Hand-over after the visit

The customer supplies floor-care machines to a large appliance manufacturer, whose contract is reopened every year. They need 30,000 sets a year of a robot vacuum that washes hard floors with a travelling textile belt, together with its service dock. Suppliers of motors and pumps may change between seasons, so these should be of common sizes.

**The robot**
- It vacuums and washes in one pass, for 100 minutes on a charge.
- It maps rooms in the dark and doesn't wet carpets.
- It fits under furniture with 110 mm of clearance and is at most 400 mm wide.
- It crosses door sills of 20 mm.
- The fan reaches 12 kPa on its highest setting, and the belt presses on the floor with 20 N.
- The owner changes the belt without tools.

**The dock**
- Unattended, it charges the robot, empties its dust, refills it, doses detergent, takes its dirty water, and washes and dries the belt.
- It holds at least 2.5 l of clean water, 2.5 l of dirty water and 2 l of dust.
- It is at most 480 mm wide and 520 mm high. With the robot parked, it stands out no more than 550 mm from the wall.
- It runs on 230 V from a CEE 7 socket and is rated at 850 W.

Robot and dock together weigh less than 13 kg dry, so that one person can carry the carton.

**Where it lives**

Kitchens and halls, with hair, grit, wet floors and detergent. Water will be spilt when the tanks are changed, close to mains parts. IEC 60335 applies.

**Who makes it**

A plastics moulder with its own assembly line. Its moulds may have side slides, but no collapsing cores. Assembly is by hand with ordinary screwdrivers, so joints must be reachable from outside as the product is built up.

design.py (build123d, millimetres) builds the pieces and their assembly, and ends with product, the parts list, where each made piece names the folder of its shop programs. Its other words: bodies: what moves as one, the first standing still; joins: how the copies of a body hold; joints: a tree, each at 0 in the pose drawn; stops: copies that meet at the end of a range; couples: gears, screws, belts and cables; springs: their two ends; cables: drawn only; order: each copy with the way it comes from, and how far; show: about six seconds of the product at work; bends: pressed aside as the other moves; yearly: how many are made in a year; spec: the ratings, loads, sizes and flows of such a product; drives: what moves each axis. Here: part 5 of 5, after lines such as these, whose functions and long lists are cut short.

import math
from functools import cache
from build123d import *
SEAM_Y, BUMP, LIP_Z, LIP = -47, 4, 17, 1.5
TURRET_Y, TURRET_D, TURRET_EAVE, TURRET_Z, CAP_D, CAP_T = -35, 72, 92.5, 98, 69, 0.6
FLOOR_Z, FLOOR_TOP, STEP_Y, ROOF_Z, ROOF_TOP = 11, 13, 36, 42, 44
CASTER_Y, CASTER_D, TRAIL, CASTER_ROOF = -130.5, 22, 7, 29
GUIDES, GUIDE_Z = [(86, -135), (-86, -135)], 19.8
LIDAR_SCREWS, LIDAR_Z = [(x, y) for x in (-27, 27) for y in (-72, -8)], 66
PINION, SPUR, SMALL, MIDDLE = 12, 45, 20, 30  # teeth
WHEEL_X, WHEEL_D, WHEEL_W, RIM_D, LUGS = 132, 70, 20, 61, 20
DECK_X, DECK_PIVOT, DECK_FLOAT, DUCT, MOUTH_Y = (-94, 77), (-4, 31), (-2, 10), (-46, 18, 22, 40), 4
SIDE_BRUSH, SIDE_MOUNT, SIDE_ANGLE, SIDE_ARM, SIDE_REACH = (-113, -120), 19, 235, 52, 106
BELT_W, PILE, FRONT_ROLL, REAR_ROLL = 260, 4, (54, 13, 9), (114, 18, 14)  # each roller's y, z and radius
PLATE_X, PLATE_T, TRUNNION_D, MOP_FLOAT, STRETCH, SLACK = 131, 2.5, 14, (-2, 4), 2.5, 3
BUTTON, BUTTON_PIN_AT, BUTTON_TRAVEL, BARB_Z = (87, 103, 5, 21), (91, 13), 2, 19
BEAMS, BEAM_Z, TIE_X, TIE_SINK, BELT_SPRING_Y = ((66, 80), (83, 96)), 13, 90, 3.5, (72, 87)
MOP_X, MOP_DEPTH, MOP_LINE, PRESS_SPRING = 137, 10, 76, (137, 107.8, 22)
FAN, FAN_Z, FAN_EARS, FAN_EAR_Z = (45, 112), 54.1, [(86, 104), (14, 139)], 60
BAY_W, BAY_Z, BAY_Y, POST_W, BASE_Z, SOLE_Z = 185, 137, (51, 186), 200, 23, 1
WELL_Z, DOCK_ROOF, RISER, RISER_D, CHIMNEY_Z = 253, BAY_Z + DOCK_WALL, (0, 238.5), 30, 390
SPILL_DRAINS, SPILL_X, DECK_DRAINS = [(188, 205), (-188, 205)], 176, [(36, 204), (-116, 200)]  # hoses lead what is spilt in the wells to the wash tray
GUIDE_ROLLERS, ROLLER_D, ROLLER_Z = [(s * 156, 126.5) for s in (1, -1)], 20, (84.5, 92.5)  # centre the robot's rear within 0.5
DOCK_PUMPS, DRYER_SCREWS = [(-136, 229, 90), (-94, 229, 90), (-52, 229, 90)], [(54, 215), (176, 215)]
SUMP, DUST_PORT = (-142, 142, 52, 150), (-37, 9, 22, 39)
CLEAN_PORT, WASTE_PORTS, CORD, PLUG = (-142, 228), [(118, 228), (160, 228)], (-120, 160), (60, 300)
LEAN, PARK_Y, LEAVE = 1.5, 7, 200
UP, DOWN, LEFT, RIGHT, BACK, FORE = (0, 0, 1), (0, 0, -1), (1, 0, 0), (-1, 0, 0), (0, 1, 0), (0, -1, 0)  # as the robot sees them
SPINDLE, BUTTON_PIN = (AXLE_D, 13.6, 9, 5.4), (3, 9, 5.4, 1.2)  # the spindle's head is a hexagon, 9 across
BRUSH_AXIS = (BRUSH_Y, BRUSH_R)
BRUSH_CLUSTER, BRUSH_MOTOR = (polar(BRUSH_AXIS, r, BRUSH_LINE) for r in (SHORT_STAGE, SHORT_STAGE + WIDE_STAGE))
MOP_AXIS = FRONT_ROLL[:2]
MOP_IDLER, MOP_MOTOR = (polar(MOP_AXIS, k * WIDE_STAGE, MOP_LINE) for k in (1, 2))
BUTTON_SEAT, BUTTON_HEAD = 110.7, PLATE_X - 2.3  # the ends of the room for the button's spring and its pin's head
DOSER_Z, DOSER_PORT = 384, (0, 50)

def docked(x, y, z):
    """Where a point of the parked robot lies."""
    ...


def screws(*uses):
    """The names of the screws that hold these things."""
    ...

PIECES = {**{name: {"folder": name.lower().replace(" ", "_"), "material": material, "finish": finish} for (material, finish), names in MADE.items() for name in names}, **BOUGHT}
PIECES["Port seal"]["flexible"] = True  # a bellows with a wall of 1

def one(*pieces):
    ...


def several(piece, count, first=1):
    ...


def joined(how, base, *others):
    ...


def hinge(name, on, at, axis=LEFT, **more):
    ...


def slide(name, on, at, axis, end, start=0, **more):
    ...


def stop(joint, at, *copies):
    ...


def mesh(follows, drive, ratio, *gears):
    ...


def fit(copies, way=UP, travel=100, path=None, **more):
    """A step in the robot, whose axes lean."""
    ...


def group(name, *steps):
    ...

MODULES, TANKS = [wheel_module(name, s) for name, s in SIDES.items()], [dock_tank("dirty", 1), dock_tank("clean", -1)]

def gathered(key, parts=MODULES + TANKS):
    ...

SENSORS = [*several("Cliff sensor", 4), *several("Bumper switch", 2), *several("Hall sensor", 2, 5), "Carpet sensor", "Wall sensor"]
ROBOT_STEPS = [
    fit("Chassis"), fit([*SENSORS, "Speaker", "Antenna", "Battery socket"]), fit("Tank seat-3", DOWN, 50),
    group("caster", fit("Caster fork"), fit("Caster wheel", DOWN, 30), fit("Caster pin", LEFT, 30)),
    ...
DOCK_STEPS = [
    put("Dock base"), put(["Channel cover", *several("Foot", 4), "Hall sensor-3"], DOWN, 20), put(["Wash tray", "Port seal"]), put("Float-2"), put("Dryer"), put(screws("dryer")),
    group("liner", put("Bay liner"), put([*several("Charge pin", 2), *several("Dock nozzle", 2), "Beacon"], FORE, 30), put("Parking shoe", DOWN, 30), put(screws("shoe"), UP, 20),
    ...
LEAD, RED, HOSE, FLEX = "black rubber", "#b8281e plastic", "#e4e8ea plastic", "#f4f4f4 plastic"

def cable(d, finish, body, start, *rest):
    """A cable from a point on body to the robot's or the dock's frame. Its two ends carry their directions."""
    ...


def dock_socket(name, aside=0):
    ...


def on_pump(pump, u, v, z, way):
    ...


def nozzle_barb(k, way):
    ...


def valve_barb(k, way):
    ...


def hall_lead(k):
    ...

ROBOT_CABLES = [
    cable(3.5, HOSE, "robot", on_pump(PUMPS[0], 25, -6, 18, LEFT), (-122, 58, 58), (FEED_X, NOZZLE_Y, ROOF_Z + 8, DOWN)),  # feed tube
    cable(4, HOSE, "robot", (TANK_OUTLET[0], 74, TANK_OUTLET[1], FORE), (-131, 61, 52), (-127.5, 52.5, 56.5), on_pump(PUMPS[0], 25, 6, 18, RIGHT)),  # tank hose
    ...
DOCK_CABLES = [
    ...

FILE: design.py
    cable(1.5, LEAD, "dock", hall_lead(2), (50, 172, 12), (44, 186, 11), (37, 200, 15), (36, 204, 26), (36, 204, 60), (42, 200, 125), (70, 185, 160), (128, 162, 175), dock_socket("tray")),  # level sensor of the wash tray
    cable(1.5, LEAD, "dock", hall_lead(3), (44, 241, 422), (57, 243, 385), (59, 241, 320), (64, 231, 271), (79, 204, 239), (102, 146, 212), (116, 106, 184), dock_socket("lid")),  # sensor of the bag's lid
    cable(6, HOSE, "dock", (*CLEAN_PORT, WELL_Z - 11.5, DOWN), (-142, 235, 150), on_pump(DOCK_PUMPS[0], 13, 6, 32, DOWN)),  # clean water hose
    cable(6, HOSE, "dock", on_pump(DOCK_PUMPS[0], 13, -6, 32, UP), (-133, 239.5, 67), (-142, 232, 75.5), (-150, 225, 75.5), (-158.5, 218, 68), valve_barb(0, DOWN)),  # water pump hose
    cable(6, HOSE, "dock", valve_barb(2, UP), (-161, 227, 81), (-102, 235, 92), (-62, 224, 86), nozzle_barb(0, FORE)),  # fill hose
    cable(6, HOSE, "dock", (*DOSER_PORT, DOSER_Z - 11.5, DOWN), (-6, 52, 315), (-23, 57, 279), (-55, 80, 243), (-73, 107, 229), (-84, 151, 214), (-91, 187, 196), (-95, 219, 162), (-98, 238, 114), on_pump(DOCK_PUMPS[1], 13, 6, 32, DOWN)),  # detergent hose
    cable(6, HOSE, "dock", on_pump(DOCK_PUMPS[1], 13, -6, 32, UP), (-126, 254, 96), valve_barb(1, DOWN)),  # dosing hose
    cable(6, HOSE, "dock", (*WASTE_PORTS[0], WELL_Z - 11.5, DOWN), (91, 221, 192), (10, 216, 170), (-40, 232, 133), (-56, 241, 84), on_pump(DOCK_PUMPS[2], 13, 6, 32, DOWN)),  # air hose of the dirty tank
    cable(6, HOSE, "dock", (-18, 135.5, 11.5, (0, 0.4, 1)), (-17.5, 145, 25.5), (-18, 154, 30.5), (-19, 176.5, 31), (-15.5, 195.5, 30), (0, 217.5, 41.5), (21, 222.5, 64.5), (73.5, 237.5, 122), (87.5, 244, 145), (112.5, 236.5, 178.5), (153.5, 228.5, 218), (*WASTE_PORTS[1], WELL_Z - 11.5, UP)),  # wash tray hose
    cable(6, HOSE, "dock", nozzle_barb(1, BACK), (37, 223, 38), (9, 222, 31), (-8, 195, 30), (6, 143, 23, (0, -1, -0.7))),  # drain hose of the robot's waste tank, into the wash tray
    cable(7, HOSE, "dock", (*SPILL_DRAINS[0], WELL_Z - 10, DOWN), (186, 214, 171), (178, 229, 110), (187, 221, 44), (179, 198, 30), (166, 167, 31), (136, 145, 25, (-1, -0.7, -0.4))),  # spill hose of the right well
    cable(7, HOSE, "dock", (*SPILL_DRAINS[1], WELL_Z - 10, DOWN), (-190, 213, 172), (-195, 228, 101), (-190, 224, 44), (-180, 201, 30), (-167, 169, 31), (-136, 145, 25, (1, -0.7, -0.4))),  # spill hose of the left well
    cable(6, HOSE, "dock", on_pump(DOCK_PUMPS[2], 13, -6, 32, UP), (-34, 237, 82), (-10.5, 222.5, 83), (-1.5, 213.5, 61), (-5.5, 211, 49.5), (-15.5, 207.5, 38.5), (-32.5, 190, 30), (-37.5, 175.5, 31), (-32, 143, 23, (0, -1, -0.7))),  # exhaust hose of the air pump, into the wash tray
]

ROLL = LEAVE / (math.pi * WHEEL_D) * 360
product = {
    "name": "Belt-mop robot vacuum with service dock",
    "yearly": 30000,
    "pieces": PIECES,
    "bodies": {
        "dock": ["Dock base-1"],
        "robot": one("Chassis", "Upper shell", "Rear panel", "Beacon-2", "Top lid", *several("Magnet", 4), "Keypad", "Side window", *several("Contact stud", 2), *several("Water port", 2), "Turret guard", "Turret cap", "Lidar base",
                     *several("Washer", 2), *SENSORS, "Obstacle module", "Speaker", "Antenna", "Main board", "Battery", "Battery socket", "Battery cover", "Left wheel housing", "Right wheel housing",
                     *[c for piece in ("Drop switch", "Switch leaf", "Pivot cap", "Pump", "Wheel spring", "Bumper spring", "Mop spring") for c in several(piece, 2)],
                     "Side motor", "Mop hanger", "Mop gearbox", "Mop gearbox lid", "Mop motor", "Idler pin", "Nozzle bar", "Nozzle cover", "Waste tray", "Waste tray lid", "Float-3", "Tank seat-3", "Scraper", "Water tank", "Water tank lid",
                     "Dust bin", "Bin lid", "Inlet flap", "Dust flap", "Mesh filter", "Foam filter", "Pleated filter", "Filter gasket", "Filter seal", "Fan duct", "Fan gasket", "Fan",
                     *screws("mop gearbox", "housings", "caps", "mop drive", "nozzle bar", "hanger", "fan", "water", "battery", "obstacle", "board", "shell", "lidar", "turret", "rear panel", "scraper", "bumper", "mop motor", "side motor")),
        "bumper": one("Bumper", "Bumper strip", "Front window"),
        "caster": one("Caster fork", "Caster pin", "Washer-3", *screws("caster")),
        "caster wheel": one("Caster wheel"),
        "brush deck": one("Brush deck", "Brush guard", "Hair comb", "Guard lip", "Mouth seal", "Brush gearbox", "Brush gearbox lid", "Brush motor", "Brush gear pin", "Spindle bush", "Bearing outer ring", "Bearing cap",
                          *screws("brush gearbox", "brush deck", "brush motor")),
        "main brush": one("Brush tube", "Brush sleeve", *several("Bristle row", 2), "Brush socket", "Brush stub", "Bearing inner ring", "Brush spindle", "Brush gear"),
        "brush cluster": ["Cluster gear-5"],
        "brush rotor": one("Brush motor shaft", "Brush pinion"),
        "side brush": one("Side motor shaft", "Side brush", "Bristle tuft", *screws("side brush")),
        "mop frame": one("Front beam", "Left front plate", "Right front plate", *several("Tie pin", 2), *several("Belt spring", 2), "Mop belt", *screws("front left plate", "front right plate")),
        "mop carriage": one("Rear beam", "Left rear plate", "Right rear plate", "Button spring", *screws("rear left plate", "rear right plate")),
        "mop button": one("Release button", "Button pin"),
        "front roller": one("Front roller", "Drive plug", "Front plug", "Mop coupling"),
        "rear roller": one("Rear roller", *several("Rear plug", 2)),
        "mop idler": one("Mop idler"),
        "mop rotor": one("Mop motor shaft", "Mop pinion"),
        "lidar": one("Lidar head"),
        "fan": one("Impeller"),
        **{f"guide roller {k}": [f"Guide roller-{k}"] for k in (1, 2)},
        **{name: copies for part in MODULES + TANKS for name, copies in part["bodies"].items()},
    },
    "joins": [
        *joined("weld", "Dock base", "Channel cover"), *joined("glue", "Dock base", *several("Foot", 4), "Port seal"), *joined("rests", "Dock base", "Wash tray"),
        *joined("snap", "Dock base", "Ramp"), *joined("glue", "Dock base", "Riser"), *joined("glue", "Bay liner", *several("Charge pin", 2), "Beacon"), *joined("press", "Bay liner", *several("Dock nozzle", 2)),
        *joined("glue", "Top deck", *several("Hall sensor", 2)), *joined("glue", "Dock base", "Hall sensor-3"), *joined("glue", "Bag box", "Hall sensor-4"), *joined("glue", "Bag lid", "Magnet-5"), *joined("press", "Wash tray", "Float-2"),
        *joined("press", "Top deck", *several("Tank seat", 2), *several("Valve seat", 2)), *joined("press", "Detergent cup", "Tank valve-2"), *joined("rests", "Top deck", "Bag lid", "Detergent cup", "Detergent lid"),
        *joined("glue", "Bag lid", "Bag gasket"),  # drawn squeezed, as suction draws the lid down
        *joined("rests", "Bag box", "Motor filter"), *joined("rests", "Motor filter", "Dust bag"),
        *joined("glue", "Panel housing", "Panel trim", "Panel face", "Key plate", "Key board"),
        *joined("press", "Rear cover", "Cord bushing"),  # it snaps into its hole
        *joined("glue", "Chassis", *SENSORS, "Speaker", "Antenna", "Battery socket"), *joined("weld", "Chassis", "Fan duct"), *joined("rests", "Chassis", "Dust bin"),
        *joined("weld", "Upper shell", "Side window"), *joined("press", "Rear panel", *several("Contact stud", 2), "Water port-1"), *joined("glue", "Rear panel", "Beacon-2"),
        *joined("snap", "Chassis", "Waste tray"), *joined("weld", "Waste tray", "Waste tray lid"), *joined("press", "Waste tray", "Water port-2"), *joined("press", "Waste tray lid", "Float-3"), *joined("press", "Chassis", "Tank seat-3"),
        *joined("glue", "Top lid", *several("Magnet", 4)), *[[f"Magnet-{k + 1}", screw, "magnet"] for k, screw in enumerate(screws("shell")[:4])],
        *joined("glue", "Turret guard", "Turret cap"), *joined("weld", "Bumper", "Front window", "Bumper strip"), *joined("press", "Caster fork", "Caster pin"),
        *joined("snap", "Brush deck", "Brush guard"), *joined("glue", "Brush deck", "Mouth seal"), *joined("glue", "Brush guard", "Guard lip", "Hair comb"),
        *joined("press", "Brush gearbox", "Spindle bush", "Brush gear pin"), *joined("press", "Brush motor shaft", "Brush pinion"), *joined("press", "Brush spindle", "Brush gear"),
        *joined("glue", "Brush tube", "Brush socket", "Brush stub"), *joined("press", "Brush tube", "Brush sleeve"), *joined("glue", "Brush sleeve", *several("Bristle row", 2)),
        *joined("press", "Brush stub", "Bearing inner ring"), *joined("press", "Bearing cap", "Bearing outer ring"), *joined("overmould", "Bristle tuft", "Side brush"),
        *joined("press", "Front roller", "Drive plug", "Front plug"), *joined("press", "Rear roller", *several("Rear plug", 2)), *joined("press", "Front beam", *several("Tie pin", 2)),
        *joined("press", "Release button", "Button pin"), *joined("press", "Mop gearbox", "Idler pin"), *joined("press", "Mop motor shaft", "Mop pinion"),
        *joined("weld", "Nozzle bar", "Nozzle cover"), *joined("weld", "Water tank", "Water tank lid"),
        *joined("press", "Dust bin", "Bin lid"), *joined("glue", "Dust bin", "Filter gasket"), *joined("glue", "Fan duct", "Filter seal", "Fan gasket"),
        *joined("glue", "Dust bin", "Inlet flap", "Dust flap"),
        *gathered("joins"),
    ],
    "joints": [
        {**slide("robot", "dock", (0, 0, 0), FORE, LEAVE, loose=True), "name": "leave dock"},  # the robot drives down the ramp on its wheels and is free on the floor
        slide("bumper", "robot", (0, GUIDES[0][1], FLOOR_TOP + 1), BACK, BUMP - 0.2),  # a knock on one corner moves that side only
        hinge("caster", "robot", (0, CASTER_Y, CASTER_ROOF + 4), UP, holds_by="load"),
        hinge("caster wheel", "caster", (0, CASTER_Y + TRAIL, CASTER_D / 2)),
        hinge("brush deck", "robot", (DUCT[1] + 3, *DECK_PIVOT), RIGHT, range=list(DECK_FLOAT), holds_by="load"),
        hinge("main brush", "brush deck", (DECK_X[1], *BRUSH_AXIS)), hinge("brush cluster", "brush deck", (DECK_X[1] + 8, *BRUSH_CLUSTER)), hinge("brush rotor", "brush deck", (DECK_X[1], *BRUSH_MOTOR)),
        hinge("side brush", "robot", (*SIDE_BRUSH, SIDE_MOUNT), UP),
        hinge("mop frame", "robot", (MOP_X, *MOP_AXIS), range=list(MOP_FLOAT), holds_by="load"),
        slide("mop carriage", "mop frame", (TIE_X, BEAMS[1][1], BEAM_Z), FORE, SLACK, -STRETCH),  # the springs stretch the belt with 34 N; the pins' heads stop them only when it is off
        slide("mop button", "mop carriage", (PLATE_X, *BUTTON_PIN_AT), RIGHT, BUTTON_TRAVEL),
        hinge("front roller", "robot", (PLATE_X, *MOP_AXIS)),  # its journals run in the mop frame, which swings about the same axis
        hinge("rear roller", "mop carriage", (PLATE_X, *REAR_ROLL[:2])),
        hinge("mop idler", "robot", (MOP_X + 6, *MOP_IDLER)), hinge("mop rotor", "robot", (MOP_X, *MOP_MOTOR)),
        hinge("lidar", "robot", (0, TURRET_Y, LIDAR_Z + 5), UP), hinge("fan", "robot", (*FAN, FAN_Z + 16), UP),
        *[{"name": f"guide roller {k}", "type": "hinge", "on": "dock", "moves": f"guide roller {k}", "at": (x, y, sum(ROLLER_Z) / 2), "axis": UP} for k, (x, y) in enumerate(GUIDE_ROLLERS, 1)],
        *gathered("joints"),
    ],
    "stops": [
        stop("bumper", 0, "Bumper strip", "Chassis"), stop("bumper", BUMP - 0.2, "Bumper strip", "Chassis"),
        stop("brush deck", DECK_FLOAT[0], "Brush deck", "Chassis"), stop("brush deck", DECK_FLOAT[1], "Brush deck", "Upper shell"),
        stop("mop frame", MOP_FLOAT[0], "Release button", "Chassis"), stop("mop frame", MOP_FLOAT[1], "Right front plate", "Mop hanger"),
        stop("mop button", 0, "Button pin", "Rear beam"), stop("mop button", BUTTON_TRAVEL, "Release button", "Left rear plate"),
        stop("mop carriage", -STRETCH, "Rear beam", "Tie pin-1"), stop("mop carriage", SLACK, "Rear beam", "Front beam"),
        *gathered("stops"),
    ],
    "couples": [
        mesh("brush cluster", "main brush", MIDDLE / PINION, "Cluster gear-5", "Brush gear"), mesh("brush rotor", "brush cluster", SPUR / SMALL, "Brush pinion", "Cluster gear-5"),
        mesh("mop idler", "front roller", SMALL / SPUR, "Mop idler", "Mop coupling"), mesh("mop rotor", "mop idler", SPUR / SMALL, "Mop pinion", "Mop idler"),
        {"follows": "rear roller", "drive": "front roller", "between": one("Rear roller", "Front roller"), "belt": "Mop belt-1"},
        *gathered("couples"),
    ],
    "springs": [{"copy": "Button spring-1", "from": ["mop carriage", docked(BUTTON_SEAT, *BUTTON_PIN_AT)], "to": ["mop button", docked(BUTTON_HEAD - BUTTON_PIN[3], *BUTTON_PIN_AT)]}, *gathered("springs")],
    "bends": [*[one("Bristle tuft", other) for other in ("Brush sleeve", "Bristle row-1", "Bristle row-2")], one("Mouth seal", "Dust bin"), *gathered("bends"),
              *[one("Port seal", other) for other in ("Chassis", "Mop belt", "Front roller", "Front beam", "Rear beam", "Rear roller", "Waste tray")]],
    "drives": [  # the peaks of wheels, main brush and mop are those at the bridges' current limits
        {"joint": "main brush", "by": one("Brush motor", "Brush motor shaft"), "rated": 0.04, "peak": 0.1, "speed": 7800},
        {"joint": "side brush", "by": one("Side motor", "Side motor shaft"), "rated": 0.03, "peak": 0.1, "speed": 1080},
        {"joint": "front roller", "by": one("Mop motor", "Mop motor shaft"), "rated": 0.35, "peak": 0.5, "speed": 600},
        {"joint": "lidar", "by": one("Lidar base", "Lidar head"), "rated": 0.003, "peak": 0.01, "speed": 1800},
        {"joint": "fan", "by": one("Fan", "Impeller"), "rated": 0.012, "peak": 0.02, "speed": 210000},
        *gathered("drives"),
    ],
    "cables": [*DOCK_CABLES, *ROBOT_CABLES],
    "order": [*DOCK_STEPS, group("robot", *ROBOT_STEPS), fit("@robot", FORE, 230)],
    "show": [  # the mop's belt turns against the wheels: its upper run goes from the nozzles back to the scraper
        {"move": {"lidar": 360, "fan": 720, "front roller": -360}, "seconds": 1, "steady": True},
        {"move": {"leave dock": LEAVE, "left wheel": ROLL, "right wheel": ROLL, "left arm": 10, "right arm": 10, "caster wheel": 720, "lidar": 1080, "fan": 2160, "front roller": -1080, "main brush": 720, "side brush": 720}, "seconds": 2.5},
        {"move": {"bumper": 3.5, "brush deck": 8, "mop frame": 3, "caster": 180, "lidar": 1440, "fan": 2880, "front roller": -1440, "main brush": 1080, "side brush": 1080}, "seconds": 1},
        {"move": {"leave dock": 0, "left wheel": 0, "right wheel": 0, "left arm": 0, "right arm": 0, "bumper": 0, "brush deck": 0, "mop frame": 0, "caster wheel": 1440, "lidar": 2160, "fan": 3600}, "seconds": 2},
    ],
    "spec": {
        "size": [425, None, 455], "volts": 230, "run_hours": 1.67,
        "grams": 11200, "watts": 850, "hot": {"Dryer-1": 70},  # estimates; the robot is taken as 3.5 kg and the dock as 7.7 kg
        "flows": [{"of": "air", "bar": 0.2, "in": [(DUST_PORT[0] + DUST_PORT[1]) / 2, (DUST_PORT[2] + DUST_PORT[3]) / 2, BASE_Z - 1], "out": [*RISER, CHIMNEY_Z], "bore": 12}],  # the dock empties the bin
    },
}
